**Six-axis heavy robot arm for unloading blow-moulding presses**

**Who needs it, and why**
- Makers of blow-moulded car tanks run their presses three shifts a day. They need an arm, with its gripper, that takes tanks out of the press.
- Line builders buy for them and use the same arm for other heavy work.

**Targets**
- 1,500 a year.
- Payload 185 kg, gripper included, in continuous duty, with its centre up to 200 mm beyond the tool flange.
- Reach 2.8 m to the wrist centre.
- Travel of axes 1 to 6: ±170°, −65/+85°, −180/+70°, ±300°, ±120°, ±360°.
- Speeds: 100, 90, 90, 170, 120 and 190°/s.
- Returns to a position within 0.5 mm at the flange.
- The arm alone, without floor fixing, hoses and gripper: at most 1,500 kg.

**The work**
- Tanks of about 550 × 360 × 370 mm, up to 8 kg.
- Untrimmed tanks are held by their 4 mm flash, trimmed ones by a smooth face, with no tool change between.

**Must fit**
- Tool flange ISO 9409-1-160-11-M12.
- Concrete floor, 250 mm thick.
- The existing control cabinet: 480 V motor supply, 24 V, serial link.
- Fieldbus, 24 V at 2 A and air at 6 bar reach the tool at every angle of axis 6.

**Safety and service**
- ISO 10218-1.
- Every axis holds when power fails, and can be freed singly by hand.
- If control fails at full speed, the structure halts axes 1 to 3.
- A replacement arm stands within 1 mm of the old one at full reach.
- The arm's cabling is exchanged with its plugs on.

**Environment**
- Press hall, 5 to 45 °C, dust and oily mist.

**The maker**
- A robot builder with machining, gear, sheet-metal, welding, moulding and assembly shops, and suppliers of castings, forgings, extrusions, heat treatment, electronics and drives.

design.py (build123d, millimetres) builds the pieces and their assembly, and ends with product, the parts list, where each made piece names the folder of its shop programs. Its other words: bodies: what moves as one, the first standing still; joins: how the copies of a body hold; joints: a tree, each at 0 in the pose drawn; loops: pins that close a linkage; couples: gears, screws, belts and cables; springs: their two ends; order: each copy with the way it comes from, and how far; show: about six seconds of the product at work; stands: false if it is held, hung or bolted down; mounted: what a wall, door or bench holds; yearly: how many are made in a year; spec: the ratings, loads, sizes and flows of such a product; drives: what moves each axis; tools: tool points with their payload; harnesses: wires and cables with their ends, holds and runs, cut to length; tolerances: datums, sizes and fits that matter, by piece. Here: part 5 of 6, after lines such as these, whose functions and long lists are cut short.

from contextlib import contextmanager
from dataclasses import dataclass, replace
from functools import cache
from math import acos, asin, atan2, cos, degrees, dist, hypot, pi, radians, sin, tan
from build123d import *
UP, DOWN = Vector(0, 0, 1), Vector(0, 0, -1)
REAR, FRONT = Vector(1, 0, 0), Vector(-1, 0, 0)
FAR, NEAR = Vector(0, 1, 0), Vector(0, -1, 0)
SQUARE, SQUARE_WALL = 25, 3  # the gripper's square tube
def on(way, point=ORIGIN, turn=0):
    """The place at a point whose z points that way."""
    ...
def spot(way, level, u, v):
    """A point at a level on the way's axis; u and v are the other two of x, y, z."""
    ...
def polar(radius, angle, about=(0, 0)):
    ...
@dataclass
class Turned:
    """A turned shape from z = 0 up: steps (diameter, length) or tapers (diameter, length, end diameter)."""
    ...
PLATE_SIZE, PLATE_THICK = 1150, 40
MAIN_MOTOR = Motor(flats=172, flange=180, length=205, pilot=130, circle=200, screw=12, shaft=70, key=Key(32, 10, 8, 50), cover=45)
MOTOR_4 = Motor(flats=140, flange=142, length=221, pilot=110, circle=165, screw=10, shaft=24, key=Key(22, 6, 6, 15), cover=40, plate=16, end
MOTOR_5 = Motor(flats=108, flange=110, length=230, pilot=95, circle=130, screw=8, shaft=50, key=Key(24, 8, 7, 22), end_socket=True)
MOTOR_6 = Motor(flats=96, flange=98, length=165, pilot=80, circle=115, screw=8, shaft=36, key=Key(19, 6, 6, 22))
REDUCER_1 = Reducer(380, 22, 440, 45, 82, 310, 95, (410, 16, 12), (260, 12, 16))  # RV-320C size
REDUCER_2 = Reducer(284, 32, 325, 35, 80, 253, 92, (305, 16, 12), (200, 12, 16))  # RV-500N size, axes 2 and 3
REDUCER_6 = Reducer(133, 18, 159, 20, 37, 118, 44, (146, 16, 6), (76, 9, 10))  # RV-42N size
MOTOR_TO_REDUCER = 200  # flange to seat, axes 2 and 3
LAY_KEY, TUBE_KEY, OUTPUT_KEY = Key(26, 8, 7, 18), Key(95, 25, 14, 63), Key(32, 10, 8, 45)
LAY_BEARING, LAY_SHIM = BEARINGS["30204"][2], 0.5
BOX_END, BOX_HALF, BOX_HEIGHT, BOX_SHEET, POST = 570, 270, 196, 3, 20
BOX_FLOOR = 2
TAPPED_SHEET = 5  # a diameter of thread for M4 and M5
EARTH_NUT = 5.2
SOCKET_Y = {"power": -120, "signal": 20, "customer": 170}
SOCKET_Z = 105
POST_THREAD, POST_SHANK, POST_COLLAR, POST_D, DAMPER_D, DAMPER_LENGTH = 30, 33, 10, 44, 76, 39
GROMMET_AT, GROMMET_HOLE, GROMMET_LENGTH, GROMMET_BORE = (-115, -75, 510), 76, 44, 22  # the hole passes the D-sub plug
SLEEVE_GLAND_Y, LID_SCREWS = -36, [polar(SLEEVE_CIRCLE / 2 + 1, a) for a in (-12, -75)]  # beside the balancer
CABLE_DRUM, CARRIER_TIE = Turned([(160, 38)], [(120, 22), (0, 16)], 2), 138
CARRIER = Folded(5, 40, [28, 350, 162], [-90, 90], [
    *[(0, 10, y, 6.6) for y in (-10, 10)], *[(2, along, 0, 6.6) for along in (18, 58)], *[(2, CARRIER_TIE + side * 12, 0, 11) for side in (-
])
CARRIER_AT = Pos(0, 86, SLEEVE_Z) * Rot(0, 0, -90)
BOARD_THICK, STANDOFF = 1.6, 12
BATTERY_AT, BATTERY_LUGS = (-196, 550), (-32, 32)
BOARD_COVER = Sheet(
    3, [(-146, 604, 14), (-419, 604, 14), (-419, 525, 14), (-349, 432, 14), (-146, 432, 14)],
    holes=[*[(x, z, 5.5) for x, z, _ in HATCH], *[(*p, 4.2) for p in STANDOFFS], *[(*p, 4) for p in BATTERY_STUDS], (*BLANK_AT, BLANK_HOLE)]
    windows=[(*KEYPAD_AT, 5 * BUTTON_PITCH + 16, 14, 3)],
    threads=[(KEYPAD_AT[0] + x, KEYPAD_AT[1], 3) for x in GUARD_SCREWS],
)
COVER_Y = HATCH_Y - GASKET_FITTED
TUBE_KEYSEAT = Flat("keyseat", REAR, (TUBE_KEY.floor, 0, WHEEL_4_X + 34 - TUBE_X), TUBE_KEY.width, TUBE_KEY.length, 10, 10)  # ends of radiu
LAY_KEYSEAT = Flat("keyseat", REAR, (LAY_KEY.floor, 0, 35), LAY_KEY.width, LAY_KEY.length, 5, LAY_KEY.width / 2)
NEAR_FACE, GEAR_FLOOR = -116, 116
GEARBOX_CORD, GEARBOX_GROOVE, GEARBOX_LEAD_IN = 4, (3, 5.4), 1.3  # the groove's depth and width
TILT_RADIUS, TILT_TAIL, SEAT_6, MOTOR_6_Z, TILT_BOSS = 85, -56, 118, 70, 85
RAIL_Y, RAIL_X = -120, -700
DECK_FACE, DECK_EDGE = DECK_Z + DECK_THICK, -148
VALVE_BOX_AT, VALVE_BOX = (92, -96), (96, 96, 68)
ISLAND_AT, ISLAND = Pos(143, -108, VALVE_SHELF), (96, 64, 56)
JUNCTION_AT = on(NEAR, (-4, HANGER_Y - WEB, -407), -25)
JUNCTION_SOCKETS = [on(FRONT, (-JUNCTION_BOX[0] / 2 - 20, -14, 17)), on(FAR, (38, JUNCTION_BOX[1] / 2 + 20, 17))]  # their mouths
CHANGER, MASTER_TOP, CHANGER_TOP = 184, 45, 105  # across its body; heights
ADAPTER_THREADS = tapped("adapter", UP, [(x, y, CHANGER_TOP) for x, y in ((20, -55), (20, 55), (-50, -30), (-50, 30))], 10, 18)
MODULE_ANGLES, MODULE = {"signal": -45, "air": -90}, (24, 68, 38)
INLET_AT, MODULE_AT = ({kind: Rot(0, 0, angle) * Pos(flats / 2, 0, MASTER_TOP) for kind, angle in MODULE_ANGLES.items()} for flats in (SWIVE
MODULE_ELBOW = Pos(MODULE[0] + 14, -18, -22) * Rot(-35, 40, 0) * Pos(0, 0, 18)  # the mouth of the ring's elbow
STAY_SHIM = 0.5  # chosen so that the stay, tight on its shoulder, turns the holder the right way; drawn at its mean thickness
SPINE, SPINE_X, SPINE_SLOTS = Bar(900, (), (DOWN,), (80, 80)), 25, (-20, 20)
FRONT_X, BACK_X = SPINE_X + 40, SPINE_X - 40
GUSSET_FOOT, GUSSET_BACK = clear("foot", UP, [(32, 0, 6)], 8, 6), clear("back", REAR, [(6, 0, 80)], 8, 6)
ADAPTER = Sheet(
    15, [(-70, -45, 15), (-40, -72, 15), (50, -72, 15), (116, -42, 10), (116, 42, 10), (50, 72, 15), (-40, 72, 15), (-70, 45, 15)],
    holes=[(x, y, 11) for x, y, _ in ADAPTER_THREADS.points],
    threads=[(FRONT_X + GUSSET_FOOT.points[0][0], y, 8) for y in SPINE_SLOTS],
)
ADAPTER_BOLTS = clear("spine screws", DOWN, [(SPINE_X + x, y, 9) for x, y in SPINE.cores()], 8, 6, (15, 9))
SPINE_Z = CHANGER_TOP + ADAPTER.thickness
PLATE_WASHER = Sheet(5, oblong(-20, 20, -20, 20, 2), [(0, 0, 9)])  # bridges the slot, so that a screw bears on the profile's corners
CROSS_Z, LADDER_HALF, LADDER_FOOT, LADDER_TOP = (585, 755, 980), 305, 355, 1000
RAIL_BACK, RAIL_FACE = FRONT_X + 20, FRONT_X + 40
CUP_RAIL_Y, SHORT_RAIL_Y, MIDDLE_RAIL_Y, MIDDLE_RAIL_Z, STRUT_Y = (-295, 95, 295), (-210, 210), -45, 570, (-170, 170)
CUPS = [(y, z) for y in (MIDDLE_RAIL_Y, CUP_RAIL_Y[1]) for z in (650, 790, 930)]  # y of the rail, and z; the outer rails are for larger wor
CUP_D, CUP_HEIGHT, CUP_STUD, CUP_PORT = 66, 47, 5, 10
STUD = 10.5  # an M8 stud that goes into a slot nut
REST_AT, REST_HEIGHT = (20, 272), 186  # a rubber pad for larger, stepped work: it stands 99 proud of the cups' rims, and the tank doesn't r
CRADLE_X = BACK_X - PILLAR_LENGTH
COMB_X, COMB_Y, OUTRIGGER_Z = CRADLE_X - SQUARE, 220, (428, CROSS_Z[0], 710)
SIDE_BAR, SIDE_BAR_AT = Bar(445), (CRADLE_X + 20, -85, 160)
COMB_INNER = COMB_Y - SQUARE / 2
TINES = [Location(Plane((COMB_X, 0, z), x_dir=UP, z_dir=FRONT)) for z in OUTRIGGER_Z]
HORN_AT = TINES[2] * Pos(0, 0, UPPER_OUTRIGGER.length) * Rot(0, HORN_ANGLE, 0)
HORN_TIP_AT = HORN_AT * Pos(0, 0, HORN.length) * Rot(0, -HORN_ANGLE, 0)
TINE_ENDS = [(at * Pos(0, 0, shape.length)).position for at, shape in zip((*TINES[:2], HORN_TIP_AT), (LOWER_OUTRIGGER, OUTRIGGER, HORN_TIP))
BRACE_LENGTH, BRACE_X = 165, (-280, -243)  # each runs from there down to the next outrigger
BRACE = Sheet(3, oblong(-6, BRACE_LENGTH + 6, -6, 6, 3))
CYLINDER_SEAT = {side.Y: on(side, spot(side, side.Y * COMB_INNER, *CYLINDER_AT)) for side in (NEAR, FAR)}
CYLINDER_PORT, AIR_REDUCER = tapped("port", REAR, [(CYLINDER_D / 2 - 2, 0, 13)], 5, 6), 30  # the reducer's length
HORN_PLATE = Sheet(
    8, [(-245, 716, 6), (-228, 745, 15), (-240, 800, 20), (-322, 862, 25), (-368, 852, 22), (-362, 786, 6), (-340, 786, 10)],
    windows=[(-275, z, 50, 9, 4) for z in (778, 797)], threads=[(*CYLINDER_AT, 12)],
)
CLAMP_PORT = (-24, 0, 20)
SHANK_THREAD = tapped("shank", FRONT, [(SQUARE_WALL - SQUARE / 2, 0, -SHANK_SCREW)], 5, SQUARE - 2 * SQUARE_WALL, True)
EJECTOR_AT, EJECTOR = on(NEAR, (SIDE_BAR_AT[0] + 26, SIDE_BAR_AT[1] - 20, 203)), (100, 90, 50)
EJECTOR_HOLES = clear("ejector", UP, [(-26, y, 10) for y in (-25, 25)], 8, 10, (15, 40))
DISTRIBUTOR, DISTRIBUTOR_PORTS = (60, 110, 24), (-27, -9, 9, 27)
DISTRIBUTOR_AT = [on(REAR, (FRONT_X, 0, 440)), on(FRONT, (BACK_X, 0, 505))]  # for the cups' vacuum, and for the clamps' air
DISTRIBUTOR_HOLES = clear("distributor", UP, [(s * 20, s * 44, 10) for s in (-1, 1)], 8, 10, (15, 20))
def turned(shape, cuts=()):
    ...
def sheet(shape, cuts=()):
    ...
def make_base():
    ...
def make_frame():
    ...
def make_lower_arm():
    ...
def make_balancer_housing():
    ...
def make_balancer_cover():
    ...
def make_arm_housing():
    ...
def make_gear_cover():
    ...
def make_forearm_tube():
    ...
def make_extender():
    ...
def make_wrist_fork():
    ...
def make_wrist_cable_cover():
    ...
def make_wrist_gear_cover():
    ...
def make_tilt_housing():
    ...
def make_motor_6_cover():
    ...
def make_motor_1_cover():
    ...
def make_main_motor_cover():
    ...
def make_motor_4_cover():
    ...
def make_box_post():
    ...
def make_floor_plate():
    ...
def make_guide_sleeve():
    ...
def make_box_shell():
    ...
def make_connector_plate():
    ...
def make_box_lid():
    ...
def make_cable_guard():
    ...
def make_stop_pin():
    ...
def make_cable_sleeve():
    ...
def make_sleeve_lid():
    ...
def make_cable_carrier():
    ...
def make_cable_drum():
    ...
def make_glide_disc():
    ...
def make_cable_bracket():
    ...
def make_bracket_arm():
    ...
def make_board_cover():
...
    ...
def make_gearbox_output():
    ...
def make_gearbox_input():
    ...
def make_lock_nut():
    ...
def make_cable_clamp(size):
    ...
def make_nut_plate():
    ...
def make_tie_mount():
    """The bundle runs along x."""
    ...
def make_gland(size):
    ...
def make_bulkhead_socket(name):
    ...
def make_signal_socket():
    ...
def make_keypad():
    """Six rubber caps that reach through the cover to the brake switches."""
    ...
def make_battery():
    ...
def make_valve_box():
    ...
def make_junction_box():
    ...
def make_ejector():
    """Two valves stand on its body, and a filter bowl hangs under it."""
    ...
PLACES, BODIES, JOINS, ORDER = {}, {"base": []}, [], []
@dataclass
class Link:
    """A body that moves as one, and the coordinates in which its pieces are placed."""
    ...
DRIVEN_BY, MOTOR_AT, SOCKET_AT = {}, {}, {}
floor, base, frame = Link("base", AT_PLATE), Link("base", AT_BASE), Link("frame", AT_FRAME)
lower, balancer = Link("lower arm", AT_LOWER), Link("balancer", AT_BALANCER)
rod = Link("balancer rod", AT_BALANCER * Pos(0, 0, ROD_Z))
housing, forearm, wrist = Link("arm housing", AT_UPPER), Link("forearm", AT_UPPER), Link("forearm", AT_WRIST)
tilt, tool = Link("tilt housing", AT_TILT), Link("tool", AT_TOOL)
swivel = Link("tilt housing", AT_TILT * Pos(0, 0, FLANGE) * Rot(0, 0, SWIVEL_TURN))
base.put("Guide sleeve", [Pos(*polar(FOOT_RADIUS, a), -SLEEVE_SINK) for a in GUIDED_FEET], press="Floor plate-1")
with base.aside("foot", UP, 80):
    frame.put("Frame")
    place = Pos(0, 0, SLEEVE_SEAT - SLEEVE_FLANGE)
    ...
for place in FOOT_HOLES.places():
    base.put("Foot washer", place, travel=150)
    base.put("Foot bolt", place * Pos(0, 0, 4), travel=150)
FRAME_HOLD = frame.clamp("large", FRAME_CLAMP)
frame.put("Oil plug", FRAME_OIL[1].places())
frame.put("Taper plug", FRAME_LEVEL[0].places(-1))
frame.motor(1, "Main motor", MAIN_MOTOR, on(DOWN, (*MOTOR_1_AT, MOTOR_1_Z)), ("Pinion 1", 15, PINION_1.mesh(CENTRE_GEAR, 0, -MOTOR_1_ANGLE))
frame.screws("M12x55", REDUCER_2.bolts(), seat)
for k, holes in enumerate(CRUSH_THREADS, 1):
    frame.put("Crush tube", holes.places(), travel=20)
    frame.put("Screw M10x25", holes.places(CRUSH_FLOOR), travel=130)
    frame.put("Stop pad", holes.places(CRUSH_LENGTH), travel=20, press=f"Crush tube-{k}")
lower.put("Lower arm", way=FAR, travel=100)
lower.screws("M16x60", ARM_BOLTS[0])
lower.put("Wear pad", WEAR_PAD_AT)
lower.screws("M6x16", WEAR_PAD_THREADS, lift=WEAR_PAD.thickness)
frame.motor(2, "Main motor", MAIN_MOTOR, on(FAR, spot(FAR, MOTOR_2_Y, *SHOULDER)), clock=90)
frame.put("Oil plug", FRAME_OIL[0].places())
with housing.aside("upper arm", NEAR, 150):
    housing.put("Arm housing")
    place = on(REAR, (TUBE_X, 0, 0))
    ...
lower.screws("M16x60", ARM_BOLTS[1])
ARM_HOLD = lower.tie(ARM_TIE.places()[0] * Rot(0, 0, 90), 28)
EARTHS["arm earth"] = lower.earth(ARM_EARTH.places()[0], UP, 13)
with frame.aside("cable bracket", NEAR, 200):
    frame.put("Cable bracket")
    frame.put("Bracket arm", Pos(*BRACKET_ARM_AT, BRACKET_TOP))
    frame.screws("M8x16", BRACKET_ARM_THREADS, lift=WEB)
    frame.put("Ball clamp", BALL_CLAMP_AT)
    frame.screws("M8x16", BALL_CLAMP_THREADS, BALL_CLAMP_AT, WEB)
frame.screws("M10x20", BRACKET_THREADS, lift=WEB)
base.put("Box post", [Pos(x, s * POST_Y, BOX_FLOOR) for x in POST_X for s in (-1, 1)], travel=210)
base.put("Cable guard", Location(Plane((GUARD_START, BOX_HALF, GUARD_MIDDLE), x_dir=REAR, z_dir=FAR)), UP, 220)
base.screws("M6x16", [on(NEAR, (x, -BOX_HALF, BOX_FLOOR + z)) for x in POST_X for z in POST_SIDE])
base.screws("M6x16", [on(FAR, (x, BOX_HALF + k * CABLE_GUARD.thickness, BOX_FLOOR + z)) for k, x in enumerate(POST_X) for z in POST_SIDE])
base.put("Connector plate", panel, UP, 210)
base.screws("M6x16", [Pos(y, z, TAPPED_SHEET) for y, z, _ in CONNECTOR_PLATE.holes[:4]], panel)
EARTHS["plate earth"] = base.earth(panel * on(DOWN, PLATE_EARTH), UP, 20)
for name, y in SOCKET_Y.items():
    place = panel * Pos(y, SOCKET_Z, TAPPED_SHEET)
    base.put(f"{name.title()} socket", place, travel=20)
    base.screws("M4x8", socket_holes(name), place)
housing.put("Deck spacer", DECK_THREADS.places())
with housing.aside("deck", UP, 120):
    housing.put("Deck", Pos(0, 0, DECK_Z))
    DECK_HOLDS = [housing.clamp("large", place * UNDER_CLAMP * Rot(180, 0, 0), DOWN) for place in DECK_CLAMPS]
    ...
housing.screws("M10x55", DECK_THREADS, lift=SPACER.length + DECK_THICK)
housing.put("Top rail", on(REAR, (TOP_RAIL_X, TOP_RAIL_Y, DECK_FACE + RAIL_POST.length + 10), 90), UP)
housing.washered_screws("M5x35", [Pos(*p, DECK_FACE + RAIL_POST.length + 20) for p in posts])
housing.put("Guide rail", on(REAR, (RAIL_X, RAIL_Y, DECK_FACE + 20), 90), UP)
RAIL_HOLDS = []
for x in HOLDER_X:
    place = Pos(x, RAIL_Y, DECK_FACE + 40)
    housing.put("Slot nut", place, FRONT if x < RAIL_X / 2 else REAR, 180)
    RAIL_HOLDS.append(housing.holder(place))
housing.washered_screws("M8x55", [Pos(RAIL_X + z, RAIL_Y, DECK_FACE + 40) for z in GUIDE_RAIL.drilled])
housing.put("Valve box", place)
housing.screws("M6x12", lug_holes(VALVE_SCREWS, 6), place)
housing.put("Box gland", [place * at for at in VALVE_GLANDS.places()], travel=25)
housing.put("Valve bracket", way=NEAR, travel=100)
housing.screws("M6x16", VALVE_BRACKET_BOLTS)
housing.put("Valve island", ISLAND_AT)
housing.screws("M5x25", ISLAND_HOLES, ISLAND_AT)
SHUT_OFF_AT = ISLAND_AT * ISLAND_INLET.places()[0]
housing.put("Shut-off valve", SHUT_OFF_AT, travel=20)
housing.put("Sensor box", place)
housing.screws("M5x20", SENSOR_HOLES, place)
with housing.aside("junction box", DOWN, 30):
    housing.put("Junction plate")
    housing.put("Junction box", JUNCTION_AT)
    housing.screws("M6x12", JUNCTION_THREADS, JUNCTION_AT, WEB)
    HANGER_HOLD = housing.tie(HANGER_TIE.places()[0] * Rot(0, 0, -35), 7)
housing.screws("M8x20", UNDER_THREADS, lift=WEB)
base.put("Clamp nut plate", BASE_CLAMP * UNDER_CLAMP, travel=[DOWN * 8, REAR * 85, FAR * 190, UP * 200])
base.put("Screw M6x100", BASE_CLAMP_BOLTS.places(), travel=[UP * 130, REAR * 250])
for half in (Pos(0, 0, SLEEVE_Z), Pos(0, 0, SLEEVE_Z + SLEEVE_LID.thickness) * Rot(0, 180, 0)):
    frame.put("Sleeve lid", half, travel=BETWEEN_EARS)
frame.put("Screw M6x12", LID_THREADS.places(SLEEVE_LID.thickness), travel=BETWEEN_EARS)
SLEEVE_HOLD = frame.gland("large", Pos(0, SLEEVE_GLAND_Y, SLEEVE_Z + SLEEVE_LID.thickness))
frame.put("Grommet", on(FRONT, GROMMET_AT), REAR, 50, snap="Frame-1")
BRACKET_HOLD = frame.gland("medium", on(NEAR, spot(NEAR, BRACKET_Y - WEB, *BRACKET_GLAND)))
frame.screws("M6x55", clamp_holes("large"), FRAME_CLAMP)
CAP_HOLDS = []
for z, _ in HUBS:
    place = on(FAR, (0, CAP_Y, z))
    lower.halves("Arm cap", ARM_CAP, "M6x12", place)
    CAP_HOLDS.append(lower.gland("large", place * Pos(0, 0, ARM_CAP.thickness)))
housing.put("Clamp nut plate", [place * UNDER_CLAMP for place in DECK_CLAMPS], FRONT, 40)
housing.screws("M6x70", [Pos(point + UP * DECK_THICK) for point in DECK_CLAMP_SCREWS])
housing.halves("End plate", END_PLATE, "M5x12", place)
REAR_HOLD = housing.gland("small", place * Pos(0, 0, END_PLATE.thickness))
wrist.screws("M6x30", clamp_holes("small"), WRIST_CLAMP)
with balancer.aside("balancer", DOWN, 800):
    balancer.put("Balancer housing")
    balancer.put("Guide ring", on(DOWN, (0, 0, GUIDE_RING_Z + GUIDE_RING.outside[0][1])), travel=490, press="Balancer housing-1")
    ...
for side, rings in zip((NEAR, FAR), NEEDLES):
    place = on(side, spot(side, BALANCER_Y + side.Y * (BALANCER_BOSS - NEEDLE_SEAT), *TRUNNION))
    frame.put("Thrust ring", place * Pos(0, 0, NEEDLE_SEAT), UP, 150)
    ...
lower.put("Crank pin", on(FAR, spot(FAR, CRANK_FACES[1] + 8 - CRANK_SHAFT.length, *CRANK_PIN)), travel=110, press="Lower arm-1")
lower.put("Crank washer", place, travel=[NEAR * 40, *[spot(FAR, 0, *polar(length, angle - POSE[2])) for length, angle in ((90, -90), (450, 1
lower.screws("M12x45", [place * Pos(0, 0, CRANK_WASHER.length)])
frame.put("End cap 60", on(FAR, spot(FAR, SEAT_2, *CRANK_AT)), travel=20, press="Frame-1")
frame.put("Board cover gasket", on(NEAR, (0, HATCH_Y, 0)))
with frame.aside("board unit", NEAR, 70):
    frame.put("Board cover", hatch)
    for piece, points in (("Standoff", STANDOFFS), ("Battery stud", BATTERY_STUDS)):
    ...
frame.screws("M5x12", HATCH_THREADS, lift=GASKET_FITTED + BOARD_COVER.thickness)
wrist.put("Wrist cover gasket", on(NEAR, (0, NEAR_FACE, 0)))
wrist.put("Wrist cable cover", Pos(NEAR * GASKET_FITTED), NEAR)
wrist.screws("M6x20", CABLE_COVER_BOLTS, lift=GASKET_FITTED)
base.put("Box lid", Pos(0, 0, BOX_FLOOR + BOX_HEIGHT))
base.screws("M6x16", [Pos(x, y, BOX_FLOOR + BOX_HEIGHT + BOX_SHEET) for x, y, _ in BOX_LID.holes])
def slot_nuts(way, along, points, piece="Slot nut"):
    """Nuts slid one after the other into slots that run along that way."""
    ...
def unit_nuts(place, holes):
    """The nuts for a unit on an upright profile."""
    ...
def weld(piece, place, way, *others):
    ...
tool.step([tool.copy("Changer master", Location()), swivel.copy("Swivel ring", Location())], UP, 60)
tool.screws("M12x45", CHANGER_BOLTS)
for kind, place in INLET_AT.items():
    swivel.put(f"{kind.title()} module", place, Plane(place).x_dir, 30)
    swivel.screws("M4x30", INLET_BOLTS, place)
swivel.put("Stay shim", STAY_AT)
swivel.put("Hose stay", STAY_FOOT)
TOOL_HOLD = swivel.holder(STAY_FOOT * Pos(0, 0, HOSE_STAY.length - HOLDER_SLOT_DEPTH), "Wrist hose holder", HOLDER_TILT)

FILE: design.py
with tool.aside("gripper", UP, 40):
    tool.put("Adapter plate", Pos(0, 0, CHANGER_TOP))
    tool.put("Spine", Pos(SPINE_X, 0, SPINE_Z))
    tool.screws("M8x25", ADAPTER_BOLTS, Pos(0, 0, CHANGER_TOP))
    tool.put("Changer plate", way=DOWN)
    tool.screws("M10x30", ADAPTER_THREADS, lift=ADAPTER.thickness)
    for y in SPINE_SLOTS:
        place = Pos(FRONT_X, y, SPINE_Z)
        slot_nuts(REAR, UP, [(FRONT_X, y, SPINE_Z + GUSSET_BACK.points[0][2])])
        tool.put("Gusset", place, REAR)
        tool.screws("M8x20", GUSSET_FOOT, place)
        tool.screws("M8x16", GUSSET_BACK, place)
    slot_nuts(REAR, UP, [(FRONT_X, *REST_AT)])
    tool.put("Rest pad", on(REAR, (FRONT_X, *REST_AT)))
    slot_nuts(FRONT, UP, [(BACK_X, y, OUTRIGGER_Z[0]) for y in SPINE_SLOTS])
    for place in DISTRIBUTOR_AT:
        unit_nuts(place, DISTRIBUTOR_HOLES)
        tool.put("Distributor", place, travel=30)
        tool.screws("M8x20", DISTRIBUTOR_HOLES, place)

    seats = [(y, z) for y in SPINE_SLOTS for z in CROSS_Z]
    slot_nuts(REAR, UP, [(FRONT_X, *seat) for seat in seats], "Slot nut M5")
    tool.put("Cross bar", [on(FAR, (FRONT_X + 10, -LADDER_HALF, z)) for z in CROSS_Z], REAR)
    crossings = [*[(y, z) for y in (*CUP_RAIL_Y, MIDDLE_RAIL_Y) for z in CROSS_Z], *[(y, CROSS_Z[0]) for y in SHORT_RAIL_Y]]
    slot_nuts(REAR, FAR, [(RAIL_BACK, *crossing) for crossing in crossings], "Small slot nut")
    tool.washered_screws("M5x35", [on(REAR, (RAIL_BACK, *seat)) for seat in seats])
    tool.put("Cup rail", [Pos(RAIL_BACK + 10, y, LADDER_FOOT) for y in CUP_RAIL_Y], REAR)
    tool.put("Short rail", [Pos(RAIL_BACK + 10, y, LADDER_FOOT) for y in SHORT_RAIL_Y], REAR)
    tool.put("Middle rail", Pos(RAIL_BACK + 10, MIDDLE_RAIL_Y, MIDDLE_RAIL_Z), REAR)
    slot_nuts(REAR, UP, [(RAIL_FACE, *cup) for cup in CUPS], "Small slot nut")
    tool.washered_screws("M5x30", [on(REAR, (RAIL_FACE, *crossing)) for crossing in crossings])
    tool.put("Foot bar", on(FAR, (RAIL_BACK + 10, -LADDER_HALF, LADDER_FOOT - 20), 90), REAR)
    tool.washered_screws("M5x60", [on(DOWN, (RAIL_BACK + 10, y, LADDER_FOOT - 40)) for y in CUP_RAIL_Y + SHORT_RAIL_Y])
    CUP_SEATS = [Vector(RAIL_FACE, *cup) for cup in CUPS]
    tool.put("Suction cup", [on(REAR, seat) for seat in CUP_SEATS])

    seats = [(y, z) for y in SPINE_SLOTS for z in OUTRIGGER_Z[::2]]
    slot_nuts(FRONT, UP, [(BACK_X, y, OUTRIGGER_Z[2]) for y in SPINE_SLOTS])
    tool.put("Pillar", [on(FRONT, (BACK_X + STUD, *seat)) for seat in seats])
    tool.put("Strut", [on(FRONT, (FRONT_X, y, CROSS_Z[0])) for y in STRUT_Y])
    tool.washered_screws("M5x35", [on(REAR, (RAIL_BACK, y, CROSS_Z[0])) for y in STRUT_Y])
    with tool.aside("cradle", FRONT, 60):
        middle, foot = CRADLE_X - SQUARE / 2, OUTRIGGER_Z[0] - SQUARE / 2
        tool.put("Upright", Pos(middle, -COMB_Y, foot))
        bars = [weld("Back bar", on(FAR, (middle, -COMB_INNER, z)), FAR, "Upright-1") for z in OUTRIGGER_Z]
        weld("Upright", Pos(middle, COMB_Y, foot), FAR, *bars)
        weld("Cradle web", on(REAR, (CRADLE_X, 0, 0)), REAR, "Upright-1", "Upright-2")
        for k, side in enumerate((NEAR, FAR), 1):
            comb = Pos(side * COMB_Y)
            tines = [weld(piece, comb * at, FRONT, f"Upright-{k}") for piece, at in zip(("Lower outrigger", "Outrigger", "Upper outrigger"), TINES)]
            horn = weld("Horn", comb * HORN_AT, FRONT, tines[2])
            weld("Horn tip", comb * HORN_TIP_AT, FRONT, horn)
            weld("Horn plate", on(NEAR, side * COMB_INNER + FAR * HORN_PLATE.thickness * (side == NEAR)), -side, horn)
            for n, x in enumerate(BRACE_X):
                slope = degrees(asin((OUTRIGGER_Z[n + 1] - OUTRIGGER_Z[n] - 8) / BRACE_LENGTH))
                weld("Brace", on(NEAR, (x, side.Y * COMB_INNER + BRACE.thickness * (side == NEAR), OUTRIGGER_Z[n + 1] - 4), -slope), -side, *tines[n : n + 2])
    tool.screws("M8x40", [on(FRONT, (COMB_X, *seat)) for seat in seats])
    tool.screws("M5x35", [on(FRONT, (COMB_X, y, CROSS_Z[0])) for y in STRUT_Y])
    with tool.aside("side bar", NEAR, [REAR * 3, DOWN * 30, NEAR * 300]):
        tool.put("Side bar", Pos(SIDE_BAR_AT))
        slot_nuts(FRONT, UP, [(CRADLE_X, SIDE_BAR_AT[1], z) for z in OUTRIGGER_Z[:2]])
        unit_nuts(EJECTOR_AT, EJECTOR_HOLES)
    tool.screws("M8x35", [on(FRONT, (COMB_X, SIDE_BAR_AT[1], z)) for z in OUTRIGGER_Z[:2]])
    tool.put("Vacuum ejector", EJECTOR_AT, travel=30)
    tool.screws("M8x20", EJECTOR_HOLES, EJECTOR_AT)
    CLAMP_AT = {side.Y: [Location(Plane(end + side * COMB_Y, x_dir=-side, z_dir=FRONT)) for end in TINE_ENDS] for side in (NEAR, FAR)}
    for side in (NEAR, FAR):
        tool.put("Edge clamp", CLAMP_AT[side.Y])
        tool.screws("M5x20", [place * SHANK_THREAD.places(SQUARE_WALL)[0] for place in CLAMP_AT[side.Y]])
        tool.put("Centring cylinder", CYLINDER_SEAT[side.Y])
        tool.put("Pressure reducer", CYLINDER_SEAT[side.Y] * CYLINDER_PORT.places()[0], travel=20)
# Two cylinders centre the moulding, then six clamps hold it by its flash; it has no join
tool.put("Moulding", way=FRONT, travel=450)


# ---------------------------------------------------------------- Wiring

# The controller's cabinet holds the six drives, their contactors, the stop circuit and the fuse of each rail; it is left out.
# Rails, all from the cabinet: motor phases 480 V, 3.5 to 16 A a motor, and brakes 24 V, 3.8 A, through the power socket;
# measuring board 24 V, 0.05 A, with its RS-485 link, through the signal socket, backed by the 7.2 V battery;
# gripper and valves 24 V, 2.7 A, fused at 3 A, with their fieldbus and air at 6 bar, through the customer socket.
# The brakes' supply +24VB comes through two monitored contactors in series: a stop opens them, and all six brakes close.
# The release buttons have their own rail, +24VK, which a key switch makes live only while the drives are off.
# In a power cut a 24 V battery of 7 Ah beside the cabinet feeds that rail through the same switch; it is left out with the cabinet.
# Each motor has a power plug for phases, brake and thermistor, and a plug of its own for the resolver. The six thermistors lie in series
# on the cabinet's trip relay. Motor 6 comes with three jacketed cables: its screened phases have a plug to themselves, the rest share one.
# The resolver cables' screens are clamped in the D-sub's metal hood, which lies on the measuring board's ground.
# Base, connector plate and lower arm are earthed at their studs, and each link that carries a motor through that motor's green-yellow core.

AXES = range(1, 7)
SERIAL_NETS = ["+24V", "GND", "A", "B"]
FIELDBUS_NETS = ["+24VG", "0VG", "CAN_H", "CAN_L"]
FEED_AMPS = 2.7  # 2 for the tool, 0.7 for the valves, their fieldbus box and the sensors
RESOLVER_NETS = {k: [f"{winding}{pole}" for winding in ("EXCA" if k < 4 else "EXCB", f"SIN{k}", f"COS{k}") for pole in "PN"] for k in AXES}
BRAKE_NETS = {k: {2 * k - 1: f"BRAKE{k}", 2 * k: "0VB", 2 * k + 11: f"PTC{k - 1}", 2 * k + 12: f"PTC{k}"} for k in AXES}  # by the board's pins
BRAKE_FEED_NETS = ["+24VB", "+24VK", "0VB", "PTC0", "PTC6"]
BRAKE_AMPS = {1: 0.75, 2: 0.75, 3: 0.75, 4: 0.6, 5: 0.5, 6: 0.4}
PHASES = {1: ("2.5 PTFE", 11), 2: ("4 PTFE", 16), 3: ("4 PTFE", 16), 4: (1.5, 6), 5: (1, 5.5), 6: (0.75, 3.5)}  # mm2, rated amps
POWER_COLOURS, SIGNAL_COLOURS = ("brown", "black", "grey", "green-yellow"), ("red", "blue", "white", "green", "yellow", "pink")


def cable(kind, start, end, nets, start_pins=range(1, 7), end_pins=range(1, 7), amps=0.1, colours=SIGNAL_COLOURS):
    cores = [[net, str(a), str(b), colour, amps * (not net.startswith(("PE", "PTC")))] for net, a, b, colour in zip(nets, start_pins, end_pins, colours)]
    return {"kind": f"{len(nets)}x{kind} robot cable", "from": start, "to": end, "cores": cores}


def phases(k, start, end, end_pins):
    size, amps = PHASES[k]
    return cable(f"{size} screened", start, end, [f"U{k}", f"V{k}", f"W{k}", "PE"], range(4 * k - 3, 99), end_pins, amps, POWER_COLOURS)


def screened_pairs(start, start_pins):
    """Resolver 6's three twisted pairs; their screen goes through the wrist's plug pair on a pin of its own."""
    pairs = cable("", start, "resolver 6", [*RESOLVER_NETS[6], "GND"], start_pins, range(1, 8), 0.02, (*SIGNAL_COLOURS, "black"))
    return {**pairs, "kind": "3x2x0.14 PTFE screened robot cable", "d": 5}


def motor_cables(k):
    brake_plug, brake_pins = ("resolver 6", range(9, 13)) if k == 6 else (f"motor {k}", range(5, 9))
    pins = range(6 * k - 5, 99)
    return [
        phases(k, "power", f"motor {k}", range(1, 5)),
        cable("0.25", "brakes", brake_plug, BRAKE_NETS[k].values(), BRAKE_NETS[k], brake_pins, BRAKE_AMPS[k]),
        screened_pairs("resolvers", pins) if k == 6 else cable("0.14 screened", "resolvers", f"resolver {k}", RESOLVER_NETS[k], pins, amps=0.02),
    ]


def motor_plugs(k):
    plugs = zip(("motor", "resolver"), ("M17 8" if k == 5 else "M23 8", "M12 8"), SOCKET_AT[k])
    return {f"{name} {k}": world.end(DRIVEN_BY[k][0], by, at.position, Plane(at).z_dir, keyed="length of its branch") for name, by, at in plugs}


def wrist_plugs(out, other):
    """One half of each of motor 6's two plug pairs, which lie under the wrist's cable cover."""
    return {
        name: {"by": by, "at": wrist.point(205, NEAR_FACE - 14, z), "out": wrist.way(out), "row": wrist.way(UP), "body": wrist.body, "mates": f"{other}.{name}"}
        for name, by, z in (("motor 6", "Mini-Fit 2x2", 11), ("resolver 6", "Micro-Fit 2x6", -11))
    }


def breakout(link, at, along):
    return {"at": link.point(at), "along": link.way(along)}


def fieldbus(start, end, amps=2):
    return cable("0.5 screened", start, end, FIELDBUS_NETS, amps=amps)


def hose(start, end, d=8):
    return {"kind": f"PU hose {d}x{d - 2}", "d": d, "from": start, "to": end}


def sleeved(colour, *via):
    return {"via": list(via), "cover": f"{colour} sleeve"}


def tied(*via):
    return {"via": list(via), "cover": "ties"}


def lead(name, a, b, length, points, *cables):
    """A harness of one run."""
    return {"name": name, "ends": {"a": a, "b": b}, "runs": [["a", length, *points, "b"]], "cables": list(cables)}


world = Link("base", Location())
PLUGS = {"power": ("heavy-duty 32", {"amps": 25, "row": base.way(FAR)}), "signal": ("M23 4", {}), "customer": ("heavy-duty 6", {"amps": 10, "row": base.way(FAR)})}
VALVES_Z, VALVE_BOX_ENDS = DECK_FACE + 42, [VALVE_BOX_AT[0] + s * VALVE_BOX[0] / 2 for s in (-1, 1)]
FORK_LENGTHS = {1: (150, 115), 2: (108, 145), 3: (119, 130), 4: (120, 145)}  # to each motor's power plug and resolver plug
COIL = [(*polar(262, -20), 95), (*polar(268, -55), 55), *[(*polar(max(272 - k * k, 100), -90 - 38 * k), 22) for k in range(17)]]

ARM_HARNESS = {
    "name": "Arm harness",
    "after": "@junction box",
    "ends": {
        **{name: base.end(f"{name.title()} socket-1", by, (BOX_END + TAPPED_SHEET - 12, SOCKET_Y[name], BOX_FLOOR + SOCKET_Z), FRONT, keyed="coding pins", **more)
           for name, (by, more) in PLUGS.items()},
        **{name: plug for k in AXES[:5] for name, plug in motor_plugs(k).items()},
        **wrist_plugs(REAR, "Motor 6 leads"),
        **EARTHS,
        "serial": {"board": "Measuring board-1", "ref": "J1"},
        "resolvers": {"board": "Measuring board-1", "ref": "J2"},
        "brakes": {"board": "Brake board-1", "ref": "J1"},
        "brake feed": {"board": "Brake board-1", "ref": "J2"},
        "junction": housing.port("Junction box-1", "M12 4", JUNCTION_AT * JUNCTION_SOCKETS[0]),
        "air": housing.port("Shut-off valve-1", "fitting", SHUT_OFF_AT * Pos(0, 0, 38)),
    },
    "holds": {
        "base": BASE_HOLD, "sleeve": SLEEVE_HOLD, "bracket": BRACKET_HOLD, "frame": FRAME_HOLD, "shoulder": CAP_HOLDS[0], "elbow": CAP_HOLDS[1],
        "deck far": DECK_HOLDS[0], "deck near": DECK_HOLDS[1], "rear": REAR_HOLD, "wrist": WRIST_HOLD, "arm": ARM_HOLD,
        "carrier": {"tie": "Cable carrier-1", "at": frame.point((CARRIER_AT * CARRIER.leg(2) * Pos(CARRIER_TIE, 0, -18)).position), "along": frame.way(FRONT)},
        "mouth": breakout(frame, Vector(GROMMET_AT) + REAR * 7, FRONT),
        "fork 1": breakout(frame, (-35, -300, 595), REAR + NEAR),
        "fork 2": breakout(frame, (-305, -373, 520), UP + FRONT / 2),
        "fork 3": breakout(housing, (-245, -300, -150), DOWN + REAR),
        "fork 4": breakout(housing, (-185, -210, -25), REAR + DOWN / 2),
        "pocket": {**frame.hold("Grommet-1", on(FRONT, GROMMET_AT) * Pos(0, 0, GROMMET_LENGTH - 4)), "after": "Grommet-1"},
        "loop": LOOP_HOLD,
        "rail": {"tie": "Guide rail-1", "at": housing.point(-325, RAIL_Y - 24.5, DECK_FACE + 30), "along": housing.way(REAR)},
    },
    "runs": [
        tied("power", 220, "base"),
        ["power", 150, "base earth"],
        ["power", 170, "plate earth"],
        ["signal", 170, "base"],
        ["customer", 260, "base"],
        {"via": ["base", 2520, *base.route(*COIL), "carrier"], "cover": "braid"},
        tied("carrier", 590, *frame.route((-75, -78, 42), (-105, -15, 72), (-65, 25, 115), (-15, 5, 190), (0, SLEEVE_GLAND_Y, 330)), "sleeve"),
        tied("sleeve", 165, *frame.route((-14, -42, 482), (-55, -66, 509)), "mouth"),
        tied("mouth", 47, "pocket"),
        ["pocket", 165, "serial"],
        tied("pocket", 240, "resolvers"),
        tied("pocket", 175, "brakes"),
        ["pocket", 150, "brake feed"],
        sleeved("black", "mouth", 345, *frame.route((-45, -70, 520), (-5, -68, 575), (-50, -110, 606)), "bracket"),
        sleeved("orange", "bracket", 115, "fork 1"),
        sleeved("orange", "bracket", 410, *frame.route((-85, -300, 560), (-150, -350, 470), (-250, -370, 470)), "fork 2"),
        tied("mouth", 285, *frame.route((-50, -45, 485), (-72, 50, 456)), "frame"),
        sleeved("orange", "frame", 900, *frame.route((-80, 360, 455), (-125, 500, 530), (-250, 510, 700), (-315, 420, 775)), "shoulder"),
        sleeved("black", "shoulder", 635, *lower.route((5, 262, 30), (20, 250, 150)), "arm"),
        sleeved("black", "arm", 625, *lower.route((30, 255, 920), (5, 265, 1045)), "elbow"),
        ["arm", 70, "arm earth"],
        sleeved("black", "elbow", 930, *housing.route((-5, 420, -195), (-70, 510, -120), (-200, 500, 45), (-260, 340, 112)), "deck far"),
        sleeved("black", "deck far", 175, "deck near"),
        sleeved("black", "deck near", 410, *housing.route((-268, -190, 70), (-268, -275, -70)), "fork 3"),
        sleeved("grey", "deck near", 275, *housing.route((-250, -170, 70)), "fork 4"),
        sleeved("black", "deck near", 1210, *housing.route(
            (-240, -220, 70), (-100, -305, -70), (120, -305, -100), (340, -315, -135), (450, -200, -105), (485, -70, -35)), "rear"),
        sleeved("black", "deck near", 630, *housing.route((-275, -170, 50), (-250, -175, -130), (-250, -165, -270)), "junction"),
        ["deck near", 160, *housing.route((-255, -125, 115), (-215, -145, 114)), "loop"],
        sleeved("grey", "loop", 620, *housing.route((-105, -155, 95), (-95, -170, 40), (-160, -190, -35), (-259, -200, -49), (-343, -170, -6), (-387, -155, 72), (-368, -146, 150)), "rail"),
        sleeved("grey", "rail", 580, *housing.route((-250, -130, 202), (-210, -75, 212), (-190, -55, 290), (-160, -60, 360), (-100, -80, 340), (-50, -105, 280), (0, -120, 264)), "air"),
        ["rear", 1176, *housing.route((0, 8, 6), (-500, 10, 24)), "motor 5"],
        ["rear", 1186, *housing.route((0, 6, -10), (-500, 15, -24)), "resolver 5"],
        *[[f"fork {k}", length, plug] for k, lengths in FORK_LENGTHS.items() for length, plug in zip(lengths, motor_plugs(k))],
        ["rear", 1575, *housing.route((0, -10, 0), (-500, -40, -10)), *wrist.route((590, -62, 0), (455, -64, 0), (390, -100, 0), (345, -127, 0)), "wrist"],
        ["wrist", 80, "motor 6"],
        ["wrist", 85, "resolver 6"],
    ],
    "wires": [["PE", f"power.{pin}", f"{stud}.1", "4 mm2 flex green-yellow"] for pin, stud in enumerate(EARTHS, 30)],
    "cables": [
        *[each for k in AXES for each in motor_cables(k)],
        cable("0.75", "power", "brake feed", BRAKE_FEED_NETS, range(25, 30), amps=sum(BRAKE_AMPS.values())),
        cable("0.25 screened", "signal", "serial", SERIAL_NETS),
        fieldbus("customer", "junction", FEED_AMPS),
        hose("customer", "air"),
    ],
}
for name in motor_plugs(1):
    ARM_HARNESS["ends"][name]["exit"] = frame.way(FRONT)

# Motor 6's cables are tied to the trunnion, so they don't turn in its bore, and take axis 5's travel in one loose coil under the cover
LEAD_COIL = [spot(NEAR, k - 136, *polar(48 + 2 * k, 130 - 40 * k)) for k in range(11)]
MOTOR_6_LEADS = {
    "name": "Motor 6 leads",
    "after": "@junction box",
    "ends": {"gland": world.end(DRIVEN_BY[6][0], "lead", SOCKET_AT[6][0].position, Plane(SOCKET_AT[6][0]).z_dir), **wrist_plugs(FRONT, "Arm harness")},
    "holds": LEAD_HOLDS,
    "runs": [
        ["gland", 132, *wrist.route((8, -98, 8), (6, -125, -18), (-20, -134, -28)), "trunnion"],
        ["trunnion", 645, *wrist.route(*LEAD_COIL), "tie"],
        ["tie", 105, "motor 6"],
        ["tie", 120, "resolver 6"],
    ],
    "cables": [
        cable("0.5 PTFE screened", "gland", "motor 6", ["U6", "V6", "W6", "PE"], amps=PHASES[6][1], colours=POWER_COLOURS),
        cable("0.25 PTFE", "gland", "resolver 6", BRAKE_NETS[6].values(), range(5, 9), range(9, 13), BRAKE_AMPS[6]),
        screened_pairs("gland", range(9, 16)),
    ],
}

HOSE_LOOP = [
    (-770, -130, 220), (-850, -170, 110), (-895, -200, -70), (-950, -230, -250), (-1100, -280, -365), (-1230, -330, -335), (-1280, -370, -230),
    (-1225, -390, -60), (-1150, -365, 130),
]
HOSE_LENGTH = 1760
HOSE_PACKAGE = {
    "name": "Hose package",
    "ends": {
        "bus": housing.end("Valve box-1", "M12 4", (VALVE_BOX_ENDS[0], -86, VALVES_Z), FRONT, keyed="colour"),
        "air": housing.port("Valve island-1", "fitting", ISLAND_AT * on(FRONT, (-ISLAND[0] / 2, 22, 10))),
        "tool bus": swivel.port("Signal module-1", "M12 4", INLET_AT["signal"] * MODULE_ELBOW),
        "tool air": swivel.port("Air module-1", "fitting", INLET_AT["air"] * MODULE_ELBOW),
    },
    "holds": {"rear": RAIL_HOLDS[1], "front": RAIL_HOLDS[0], "wrist": TOOL_HOLD},
    "runs": [
        sleeved("yellow", "bus", 140, "rear"),
        sleeved("yellow", "air", 220, "rear"),
        {"via": ["rear", 550, "front"], "cover": "conduit 34"},
        {"via": ["front", HOSE_LENGTH, *housing.route(*HOSE_LOOP), "wrist"], "cover": "conduit 34"},
        sleeved("yellow", "wrist", 230, *swivel.route((300, -140, 105), (230, -115, 105)), "tool bus"),
        sleeved("green", "wrist", 415, *swivel.route((295, -145, 115), (180, -175, 135), (60, -195, 90)), "tool air"),
    ],
    "cables": [fieldbus("bus", "tool bus"), hose("air", "tool air")],
}
VALVE_FEED = {
    "name": "Valve feed",
    "ends": {
        "a": housing.port("Junction box-1", "M12 4", JUNCTION_AT * JUNCTION_SOCKETS[1], exit=housing.way(Plane(JUNCTION_AT).x_dir)),
        "b": housing.end("Valve box-1", "M12 4", (VALVE_BOX_ENDS[0], -62, VALVES_Z), FRONT, keyed="colour"),
    },
    "holds": {"hanger": HANGER_HOLD, "shield": SHIELD_HOLD},
    "runs": [
        ["a", 560, *housing.route((155, -140, -400), (172, -145, -470), (112, -145, -535), (20, -140, -535), (-55, -132, -470)), "hanger"],
        ["hanger", 570, *housing.route((-200, -150, -365), (-228, -165, -297), (-203, -165, -202), (-125, -160, -69), (-112, -142, 10)), "shield"],
        sleeved("grey", "shield", 400, *housing.route((-115, -160, 145), (-145, -148, 198), (-165, -95, 205), (-120, -55, 200)), "b"),
    ],
    "cables": [fieldbus("a", "b", FEED_AMPS)],
}
FITTING = 16  # a push-in fitting stands so far out of its port


def air_line(name, d, start, end, *points):
    """A hose of the gripper, cut to the length of its way."""
    way = [start["at"], *tool.route(*points), end["at"]]
    return lead(name, start, end, 5 * round((1.04 * sum(map(dist, way, way[1:])) - FITTING) / 5), way[1:-1], hose("a", "b", d))


def outlet(k, side, n):
    """The nth port on one side of a distributor: its end, and a point that the hose runs out to."""
    mouth = (DISTRIBUTOR_AT[k] * Pos(0, 0, DISTRIBUTOR[2] / 2)).position + side * (DISTRIBUTOR[0] / 2 + 6) + UP * DISTRIBUTOR_PORTS[n]
    return tool.end(f"Distributor-{k + 1}", "fitting", mouth, side), mouth + side * 80


def ejector_port(by, y):
    return tool.port("Vacuum ejector-1", by, EJECTOR_AT * on(REAR, (EJECTOR[0] / 2, y, 18)))


CLAMP_INLET = tool.end("Distributor-2", "fitting", (DISTRIBUTOR_AT[1] * Pos(0, 0, DISTRIBUTOR[2] / 2)).position + DOWN * DISTRIBUTOR[1] / 2, DOWN)
MODULE_PORT = Pos(MODULE[0] / 2, 0, MODULE[2])
HARNESSES = [
    ARM_HARNESS,
    MOTOR_6_LEADS,
    {
        "name": "Battery lead",
        "after": "Battery-1",
        "ends": {"a": frame.end("Battery-1", "lead", spot(FAR, COVER_Y + 36, BATTERY_AT[0], BATTERY_AT[1] - 12), FAR), "b": {"board": "Measuring board-1", "ref": "J3"}},
        "runs": [["a", 90, "b"]],
        "wires": [["VBAT", "a.1", "b.1", "AWG24 red", 0.1], ["GND", "a.2", "b.2", "AWG24 black", 0.1]],
    },
    VALVE_FEED,
    lead(
        "Sensor lead", housing.end("Sensor box-1", "M8 4", (49, -125, 52), REAR), housing.end("Valve box-1", "M8 4", (VALVE_BOX_ENDS[1], -115, VALVES_Z - 15), REAR, keyed="label"), 300,
        housing.route((170, -135, 62), (250, -135, 110), (240, -120, 172)), cable("0.25", "a", "b", ["+24VG", "0VG", "IN1", "IN2"]),
    ),
    lead(
        "Valve lead", housing.port("Valve island-1", "M8 4", ISLAND_AT * on(REAR, (ISLAND[0] / 2, 16, 26)), keyed="label"),
        housing.end("Valve box-1", "M8 4", (VALVE_BOX_ENDS[1], -80, VALVES_Z), REAR, keyed="label"), 165,
        housing.route((258, -86, VALVES_Z + 35)), cable("0.25", "a", "b", FIELDBUS_NETS, amps=0.5),
    ),
    HOSE_PACKAGE,
    lead("Ejector lead", tool.port("Changer plate-1", "M12 4", MODULE_AT["signal"] * MODULE_PORT), ejector_port("M12 4", 10), 170, tool.route((92, -82, 175), (88, -112, 212)), fieldbus("a", "b")),
    air_line("Ejector hose", 8, tool.port("Changer plate-1", "fitting", MODULE_AT["air"] * MODULE_PORT * Pos(0, 22)), ejector_port("fitting", -20), (40, -112, 125), (58, -120, 165)),
    air_line("Vacuum main", 8, ejector_port("fitting", 32), outlet(0, NEAR, 0)[0], (60, -122, 245), (72, -118, 320), (76, -100, 400)),
    air_line("Clamp main", 8, tool.port("Vacuum ejector-1", "fitting", EJECTOR_AT * on(FAR, (25, EJECTOR[1] / 2, 18))), CLAMP_INLET, (-20, -120, 305), (-27, -20, 350), (-27, 0, 400)),
]

# For each cup: the side and number of its port, and the way of its hose
CUP_WAYS = [
    (NEAR, 3, [(101, -122, 565), (110, -106, 634)]),
    (NEAR, 2, [(103, -144, 585), (103, -128, 690), (110, -106, 774)]),
    (NEAR, 1, [(103, -162, 585), (103, -150, 740), (103, -126, 835), (110, -106, 914)]),
    (FAR, 3, [(101, 146, 565), (110, 155, 634)]),
    (FAR, 2, [(103, 168, 585), (103, 172, 690), (110, 156, 774)]),
    (FAR, 1, [(103, 186, 585), (103, 186, 740), (103, 174, 835), (110, 156, 914)]),
]
for k, (seat, (side, n, way)) in enumerate(zip(CUP_SEATS, CUP_WAYS), 1):
    (start, first), facing_way = outlet(0, side, n), FAR if way[-1][1] > seat.Y else NEAR
    HARNESSES.append(air_line(f"Vacuum hose {k}", 6, start, tool.end(f"Suction cup-{k}", "fitting", seat + REAR * CUP_PORT + facing_way * 9, facing_way), first, *way))
for k, side in enumerate((NEAR, FAR)):
    y = side.Y * (COMB_Y - CLAMP_PORT[0])
    ends = [tool.port(f"Edge clamp-{3 * k + n}", "fitting", place * on(DOWN, CLAMP_PORT)) for n, place in enumerate(CLAMP_AT[side.Y], 1)]
    ends.append(tool.port(f"Pressure reducer-{k + 1}", "fitting", CYLINDER_SEAT[side.Y] * CYLINDER_PORT.places(AIR_REDUCER)[0]))
    ways = [[(-100, y, 450), (-190, y, 430)], [(-100, y, 545), (-190, y, 583)], [(-100, y, 620), (-160, y, 700), (-245, y, 725), (-335, y, 783)], [(-90, y, 660), (-170, y, 740), (-210, y, 795)]]
    for n, (end, way) in enumerate(zip(ends, ways)):
        start, first = outlet(1, side, n)
        HARNESSES.append(air_line(f"Clamp hose {4 * k + n + 1}", 4, start, end, first, (-45, side.Y * 215, (first.Z + way[0][2]) / 2), *way))

# The floor cables go on to the controller
FLOOR_CABLES = {
    "power": [{"kind": "power cable", "d": 22, "from": "a", "to": "b", "amps": 16}],
    "signal": [cable("0.25 screened", "a", "b", SERIAL_NETS)],
    "customer": [fieldbus("a", "b", FEED_AMPS), hose("a", "b")],
}
for k, (name, (by, more)) in enumerate(PLUGS.items()):
    y, x = SOCKET_Y[name], 735 + 45 * k
    plug = base.end(f"{name.title()} socket-1", by, (BOX_END + TAPPED_SHEET + 24, y, BOX_FLOOR + SOCKET_Z), REAR, keyed="coding pins", **more)
    away = {"by": "open", "at": base.point(x, -380, 12 - PLATE_THICK), "out": base.way(FAR)}
    HARNESSES.append(lead(f"{name.title()} floor cable", plug, away, x + y - 235, base.route((x - 10, y - 70, 50)), *FLOOR_CABLES[name]))

# ---------------------------------------------------------------- Assembly


def copies(name, shape):
    return [place * shape for place in PLACES[name]]


if __name__ == "__main__":
    assembly = Compound(children=[
        *copies("Floor plate", make_floor_plate()),  # Floor plate
        *copies("Box shell", make_box_shell()),  # Box shell
        *copies("Connector plate", make_connector_plate()),  # Connector plate
        *copies("Box post", make_box_post()),  # Box post
        *copies("Cable guard", make_cable_guard()),  # Cable guard
        *copies("Cable bracket", make_cable_bracket()),  # Cable bracket
        *copies("Sleeve lid", make_sleeve_lid()),  # Sleeve lid
        *copies("Cable carrier", make_cable_carrier()),  # Cable carrier
        *copies("Cable drum", make_cable_drum()),  # Cable drum
        *copies("Glide disc", make_glide_disc()),  # Glide disc
        *copies("Cable shield", make_cable_shield()),  # Cable shield
        *copies("Junction plate", make_junction_plate()),  # Junction plate
        *copies("Board cover", make_board_cover()),  # Board cover
        *copies("Arm cap", make_arm_cap()),  # Arm cap
        *copies("End plate", make_end_plate()),  # End plate
        *copies("Base", make_base()),  # Base
        *copies("Frame", make_frame()),  # Frame
        *copies("Lower arm", make_lower_arm()),  # Lower arm
        *copies("Balancer housing", make_balancer_housing()),  # Balancer housing
        *copies("Balancer cover", make_balancer_cover()),  # Balancer cover
        *copies("Forearm tube", make_forearm_tube()),  # Forearm tube
        *copies("Extender", make_extender()),  # Extender
        *copies("Wrist fork", make_wrist_fork()),  # Wrist fork
        *copies("Tilt housing", make_tilt_housing()),  # Tilt housing
        *copies("Arm housing", make_arm_housing()),  # Arm housing
        *copies("Gear cover", make_gear_cover()),  # Gear cover
        *copies("Wrist cable cover", make_wrist_cable_cover()),  # Wrist cable cover
        *copies("Wrist gear cover", make_wrist_gear_cover()),  # Wrist gear cover
        *copies("Motor 1 cover", make_motor_1_cover()),  # Motor 1 cover
        *copies("Main motor cover", make_main_motor_cover()),  # Main motor cover
        *copies("Motor 4 cover", make_motor_4_cover()),  # Motor 4 cover
        *copies("Motor 6 cover", make_motor_6_cover()),  # Motor 6 cover
        *copies("Guide sleeve", make_guide_sleeve()),  # Guide sleeve
        *copies("Stop pin", make_stop_pin()),  # Stop pin
        *copies("Trunnion pin", make_trunnion_pin()),  # Trunnion pin
        *copies("Rod eye", make_rod_eye()),  # Rod eye
        *copies("Crank pin", make_crank_pin()),  # Crank pin
        *copies("Idler pin", make_idler_pin()),  # Idler pin
        *copies("Wrist trunnion", make_wrist_trunnion()),  # Wrist trunnion
        *copies("Tool disc", make_tool_disc()),  # Tool disc
        *copies("Piston", make_piston()),  # Piston
        *copies("Guide tube", make_guide_tube()),  # Guide tube
        *copies("Seal carrier", make_seal_carrier()),  # Seal carrier
        *copies("Crank washer", make_crank_washer()),  # Crank washer
        *copies("Hose stay", make_hose_stay()),  # Hose stay
        *copies("Balancer rod", make_balancer_rod()),  # Balancer rod
        *copies("Pinion 1", make_pinion_1()),  # Pinion 1
        *copies("Pinion 4", make_pinion_4()),  # Pinion 4
        *copies("Lay wheel", make_lay_wheel()),  # Lay wheel
        *copies("Layshaft", make_layshaft()),  # Layshaft
        *copies("Wheel 4", make_wheel_4()),  # Wheel 4
        *copies("Pinion 5", make_pinion_5()),  # Pinion 5
        *copies("Idler 5", make_idler_5()),  # Idler 5
        *copies("Wheel 5", make_wheel_5()),  # Wheel 5
        *copies("Outer spring", make_outer_spring()),  # Outer spring
        *copies("Middle spring", make_middle_spring()),  # Middle spring
        *copies("Inner spring", make_inner_spring()),  # Inner spring
        *copies("Guide ring", make_guide_ring()),  # Guide ring
        *copies("Guide bush", make_guide_bush()),  # Guide bush
        *copies("Cable sleeve", make_cable_sleeve()),  # Cable sleeve
        *copies("Thrust ring", make_thrust_ring()),  # Thrust ring
        *copies("Damper post", make_damper_post()),  # Damper post
        *copies("Crush tube", make_crush_tube()),  # Crush tube
        *copies("Layshaft bush", make_layshaft_bush()),  # Layshaft bush
        *copies("Pinion bush", make_pinion_bush()),  # Pinion bush
        *copies("Motor adapter", make_motor_adapter()),  # Motor adapter
        *copies("Idler spacer", make_idler_spacer()),  # Idler spacer
        *copies("Preload ring", make_preload_ring()),  # Preload ring
        *copies("Button guard", make_button_guard()),  # Button guard
        *copies("Wear pad", make_wear_pad()),  # Wear pad
        *copies("Window cover", make_window_cover()),  # Window cover
        *copies("Window gasket", make_window_gasket()),  # Window gasket
        *copies("Board cover gasket", make_board_cover_gasket()),  # Board cover gasket
        *copies("Wrist cover gasket", make_wrist_cover_gasket()),  # Wrist cover gasket
        *copies("Motor 6 gasket", make_motor_6_gasket()),  # Motor 6 gasket
        *copies("Measuring board", make_measuring_board()),  # Measuring board
        *copies("Brake board", make_brake_board()),  # Brake board
        *copies("Box lid", make_box_lid()),  # Box lid
        *copies("Deck", make_deck()),  # Deck
        *copies("Deck spacer", make_deck_spacer()),  # Deck spacer
        *copies("Adapter plate", make_adapter_plate()),  # Adapter plate
        *copies("Bracket arm", make_bracket_arm()),  # Bracket arm
        *copies("Valve bracket", make_valve_bracket()),  # Valve bracket
        *copies("Torque plate", make_torque_plate()),  # Torque plate
        *copies("Torque post", make_torque_post()),  # Torque post
        *copies("Pillar", make_pillar()),  # Pillar
        *copies("Strut", make_strut()),  # Strut
        *copies("Guide rail", make_guide_rail()),  # Guide rail
        *copies("Rail post", make_rail_post()),  # Rail post
        *copies("Top rail", make_top_rail()),  # Top rail
        *copies("Spine", make_spine()),  # Spine
        *copies("Cross bar", make_cross_bar()),  # Cross bar
        *copies("Cup rail", make_cup_rail()),  # Cup rail
        *copies("Back bar", make_back_bar()),  # Back bar
        *copies("Upright", make_upright()),  # Upright
        *copies("Outrigger", make_outrigger()),  # Outrigger
        *copies("Lower outrigger", make_lower_outrigger()),  # Lower outrigger
        *copies("Upper outrigger", make_upper_outrigger()),  # Upper outrigger
        *copies("Horn", make_horn()),  # Horn
        *copies("Horn tip", make_horn_tip()),  # Horn tip
        *copies("Horn plate", make_horn_plate()),  # Horn plate
        *copies("Brace", make_brace()),  # Brace
        *copies("Cradle web", make_cradle_web()),  # Cradle web
        *copies("Short rail", make_short_rail()),  # Short rail
        *copies("Middle rail", make_middle_rail()),  # Middle rail
        *copies("Foot bar", make_foot_bar()),  # Foot bar
        *copies("Side bar", make_side_bar()),  # Side bar
        *copies("Main motor", make_motor(MAIN_MOTOR)),  # Main motor
        *copies("Main motor rotor", make_rotor(MAIN_MOTOR)),  # Main motor rotor
        *copies("Main motor brake", make_brake(MAIN_MOTOR)),  # Main motor brake
        *copies("Main motor resolver", make_resolver(MAIN_MOTOR)),  # Main motor resolver
        *copies("Motor 4", make_motor(MOTOR_4)),  # Motor 4
        *copies("Motor 4 rotor", make_rotor(MOTOR_4)),  # Motor 4 rotor
        *copies("Motor 4 brake", make_brake(MOTOR_4)),  # Motor 4 brake
        *copies("Motor 4 resolver", make_resolver(MOTOR_4)),  # Motor 4 resolver
        *copies("Motor 5", make_motor(MOTOR_5)),  # Motor 5
        *copies("Motor 5 rotor", make_rotor(MOTOR_5)),  # Motor 5 rotor
        *copies("Motor 5 brake", make_brake(MOTOR_5)),  # Motor 5 brake
        *copies("Motor 5 resolver", make_resolver(MOTOR_5)),  # Motor 5 resolver
        *copies("Motor 6", make_motor(MOTOR_6)),  # Motor 6
        *copies("Motor 6 rotor", make_rotor(MOTOR_6)),  # Motor 6 rotor
        *copies("Motor 6 brake", make_brake(MOTOR_6)),  # Motor 6 brake
        *copies("Motor 6 resolver", make_resolver(MOTOR_6)),  # Motor 6 resolver
        *copies("O-ring 374", make_o_ring(374)),  # O-ring 374
        *copies("O-ring 278", make_o_ring(278)),  # O-ring 278
        *copies("O-ring 130", make_o_ring(130)),  # O-ring 130
        *copies("O-ring 127", make_o_ring(127)),  # O-ring 127
        *copies("O-ring 125", make_o_ring(125, GEARBOX_CORD)),  # O-ring 125
        *copies("O-ring 124", make_o_ring(124)),  # O-ring 124
        *copies("O-ring 110", make_o_ring(110)),  # O-ring 110
        *copies("O-ring 95", make_o_ring(95)),  # O-ring 95
        *copies("O-ring 80", make_o_ring(80)),  # O-ring 80
        *copies("Reducer 1 case", make_reducer_case(REDUCER_1)),  # Reducer 1 case
        *copies("Reducer 1 carrier", make_reducer_carrier(REDUCER_1, 156, 120)),  # Reducer 1 carrier
        *copies("Centre gear", make_centre_gear()),  # Centre gear
        *copies("Main reducer case", make_reducer_case(REDUCER_2)),  # Main reducer case
        *copies("Main reducer carrier", make_reducer_carrier(REDUCER_2, 36, 31)),  # Main reducer carrier
        *copies("Main input gear", make_input_gear(REDUCER_2, MAIN_MOTOR, -MOTOR_TO_REDUCER, 36, 52)),  # Main input gear
        *copies("Reducer 6 case", make_reducer_case(REDUCER_6)),  # Reducer 6 case
        *copies("Reducer 6 carrier", make_reducer_carrier(REDUCER_6, 32, 17)),  # Reducer 6 carrier
        *copies("Input gear 6", make_input_gear(REDUCER_6, MOTOR_6, MOTOR_6_Z - SEAT_6, 32, 32)),  # Input gear 6
        *copies("Gearbox 5 case", make_gearbox_case()),  # Gearbox 5 case
        *copies("Gearbox 5 output", make_gearbox_output()),  # Gearbox 5 output
        *copies("Gearbox 5 input", make_gearbox_input()),  # Gearbox 5 input
        *copies("Bearing 32024 inner ring", make_bearing_ring("32024", inner=True)),  # Bearing 32024 inner ring
        *copies("Bearing 32024 outer ring", make_bearing_ring("32024", inner=False)),  # Bearing 32024 outer ring
        *copies("Bearing 32020 inner ring", make_bearing_ring("32020", inner=True)),  # Bearing 32020 inner ring
        *copies("Bearing 32020 outer ring", make_bearing_ring("32020", inner=False)),  # Bearing 32020 outer ring
        *copies("Bearing 32916 inner ring", make_bearing_ring("32916", inner=True)),  # Bearing 32916 inner ring
        *copies("Bearing 32916 outer ring", make_bearing_ring("32916", inner=False)),  # Bearing 32916 outer ring
        *copies("Bearing 30204 inner ring", make_bearing_ring("30204", inner=True)),  # Bearing 30204 inner ring
        *copies("Bearing 30204 outer ring", make_bearing_ring("30204", inner=False)),  # Bearing 30204 outer ring
        *copies("Bearing NUP2307 inner ring", make_bearing_ring("NUP2307", inner=True)),  # Bearing NUP2307 inner ring
        *copies("Bearing NUP2307 outer ring", make_bearing_ring("NUP2307", inner=False)),  # Bearing NUP2307 outer ring
        *copies("Bearing 22208 inner ring", make_bearing_ring("22208", inner=True)),  # Bearing 22208 inner ring
        *copies("Bearing 22208 outer ring", make_bearing_ring("22208", inner=False)),  # Bearing 22208 outer ring
        *copies("Bearing NA4910-2RS inner ring", make_bearing_ring("NA4910-2RS", inner=True)),  # Bearing NA4910-2RS inner ring
        *copies("Bearing NA4910-2RS outer ring", make_bearing_ring("NA4910-2RS", inner=False)),  # Bearing NA4910-2RS outer ring
        *copies("Bearing NA4905 inner ring", make_bearing_ring("NA4905", inner=True)),  # Bearing NA4905 inner ring
        *copies("Bearing NA4905 outer ring", make_bearing_ring("NA4905", inner=False)),  # Bearing NA4905 outer ring
        *copies("Lip seal 150x180", make_lip_seal("150x180")),  # Lip seal 150x180
        *copies("Lip seal 130x160", make_lip_seal("130x160")),  # Lip seal 130x160
        *copies("Lip seal 80x100", make_lip_seal("80x100")),  # Lip seal 80x100
        *copies("Lip seal 50x68", make_lip_seal("50x68")),  # Lip seal 50x68
        *copies("Tube key", key_on(TUBE_KEY, TUBE_KEYSEAT.floor[2])),  # Tube key
        *copies("Layshaft key", key_on(LAY_KEY, LAY_KEYSEAT.floor[2])),  # Layshaft key
        *copies("Layshaft shim", tube(37, 46.9, 0, LAY_SHIM)),  # Layshaft shim
        *copies("Trunnion shim", tube(80.1, 94, 0, 1)),  # Trunnion shim
        *copies("Stay shim", tube(12.1, 18, 0, STAY_SHIM)),  # Stay shim
        *copies("Circlip", make_circlip()),  # Circlip
        *copies("Dowel", turned(Turned([(12, 30)], chamfer=1))),  # Dowel
        *copies("Cover dowel", turned(Turned([(8, 20)], chamfer=1))),  # Cover dowel
        *copies("Damper", tube(POST_D - 1, DAMPER_D, 0, DAMPER_LENGTH)),  # Damper
        *copies("Stop pad", make_stop_pad()),  # Stop pad
        *copies("Blanking plug", make_blanking_plug()),  # Blanking plug
        *copies("Wiper", make_wiper()),  # Wiper
        *copies("Grease nipple", make_grease_nipple()),  # Grease nipple
        *copies("Plate washer", sheet(PLATE_WASHER)),  # Plate washer
        *copies("Grommet", make_grommet()),  # Grommet
        *copies("Earth stud", tube(0, 6, -25, 25)),  # Earth stud
        *copies("Earth nut", make_nut(6, 10, EARTH_NUT)),  # Earth nut
        *copies("Battery stud", tube(0, 4, 0, 12)),  # Battery stud
        *copies("Battery nut", make_nut(4, 7, 5)),  # Battery nut
        *copies("Anchor stud", tube(0, 20, -70, 70)),  # Anchor stud
        *copies("Anchor washer", tube(21, 37, 0, 3)),  # Anchor washer
        *copies("Foot washer", tube(25, 44, 0, 4)),  # Foot washer
        *copies("Standoff", tube(3, 4.2, 0, STANDOFF + BOARD_COVER.thickness)),  # Standoff
        *copies("Large cable clamp", make_cable_clamp("large")),  # Large cable clamp
        *copies("Small cable clamp", make_cable_clamp("small")),  # Small cable clamp
        *copies("Clamp nut plate", make_nut_plate()),  # Clamp nut plate
        *copies("Tie mount", make_tie_mount()),  # Tie mount
        *copies("Large gland", make_gland("large")),  # Large gland
        *copies("Medium gland", make_gland("medium")),  # Medium gland
        *copies("Small gland", make_gland("small")),  # Small gland
        *copies("Power socket", make_bulkhead_socket("power")),  # Power socket
        *copies("Customer socket", make_bulkhead_socket("customer")),  # Customer socket
        *copies("Valve box", make_valve_box()),  # Valve box
        *copies("Junction box", make_junction_box()),  # Junction box
        *copies("Vacuum ejector", make_ejector()),  # Vacuum ejector
        *copies("Lock nut", make_lock_nut()),  # Lock nut
        *copies("Anchor nut", make_nut(20, 30, 18)),  # Anchor nut
        *copies("Foot bolt", make_foot_bolt()),  # Foot bolt
        *copies("Oil plug", make_oil_plug()),  # Oil plug
        *copies("Small oil plug", make_taper_plug(10, 8)),  # Small oil plug
        *copies("Taper plug", make_taper_plug(16, 10)),  # Taper plug
        *copies("End cap 60", make_end_cap(60)),  # End cap 60
        *copies("End cap 80", make_end_cap(80)),  # End cap 80
        *copies("Signal socket", make_signal_socket()),  # Signal socket
        *copies("Keypad", make_keypad()),  # Keypad
        *copies("Battery", make_battery()),  # Battery
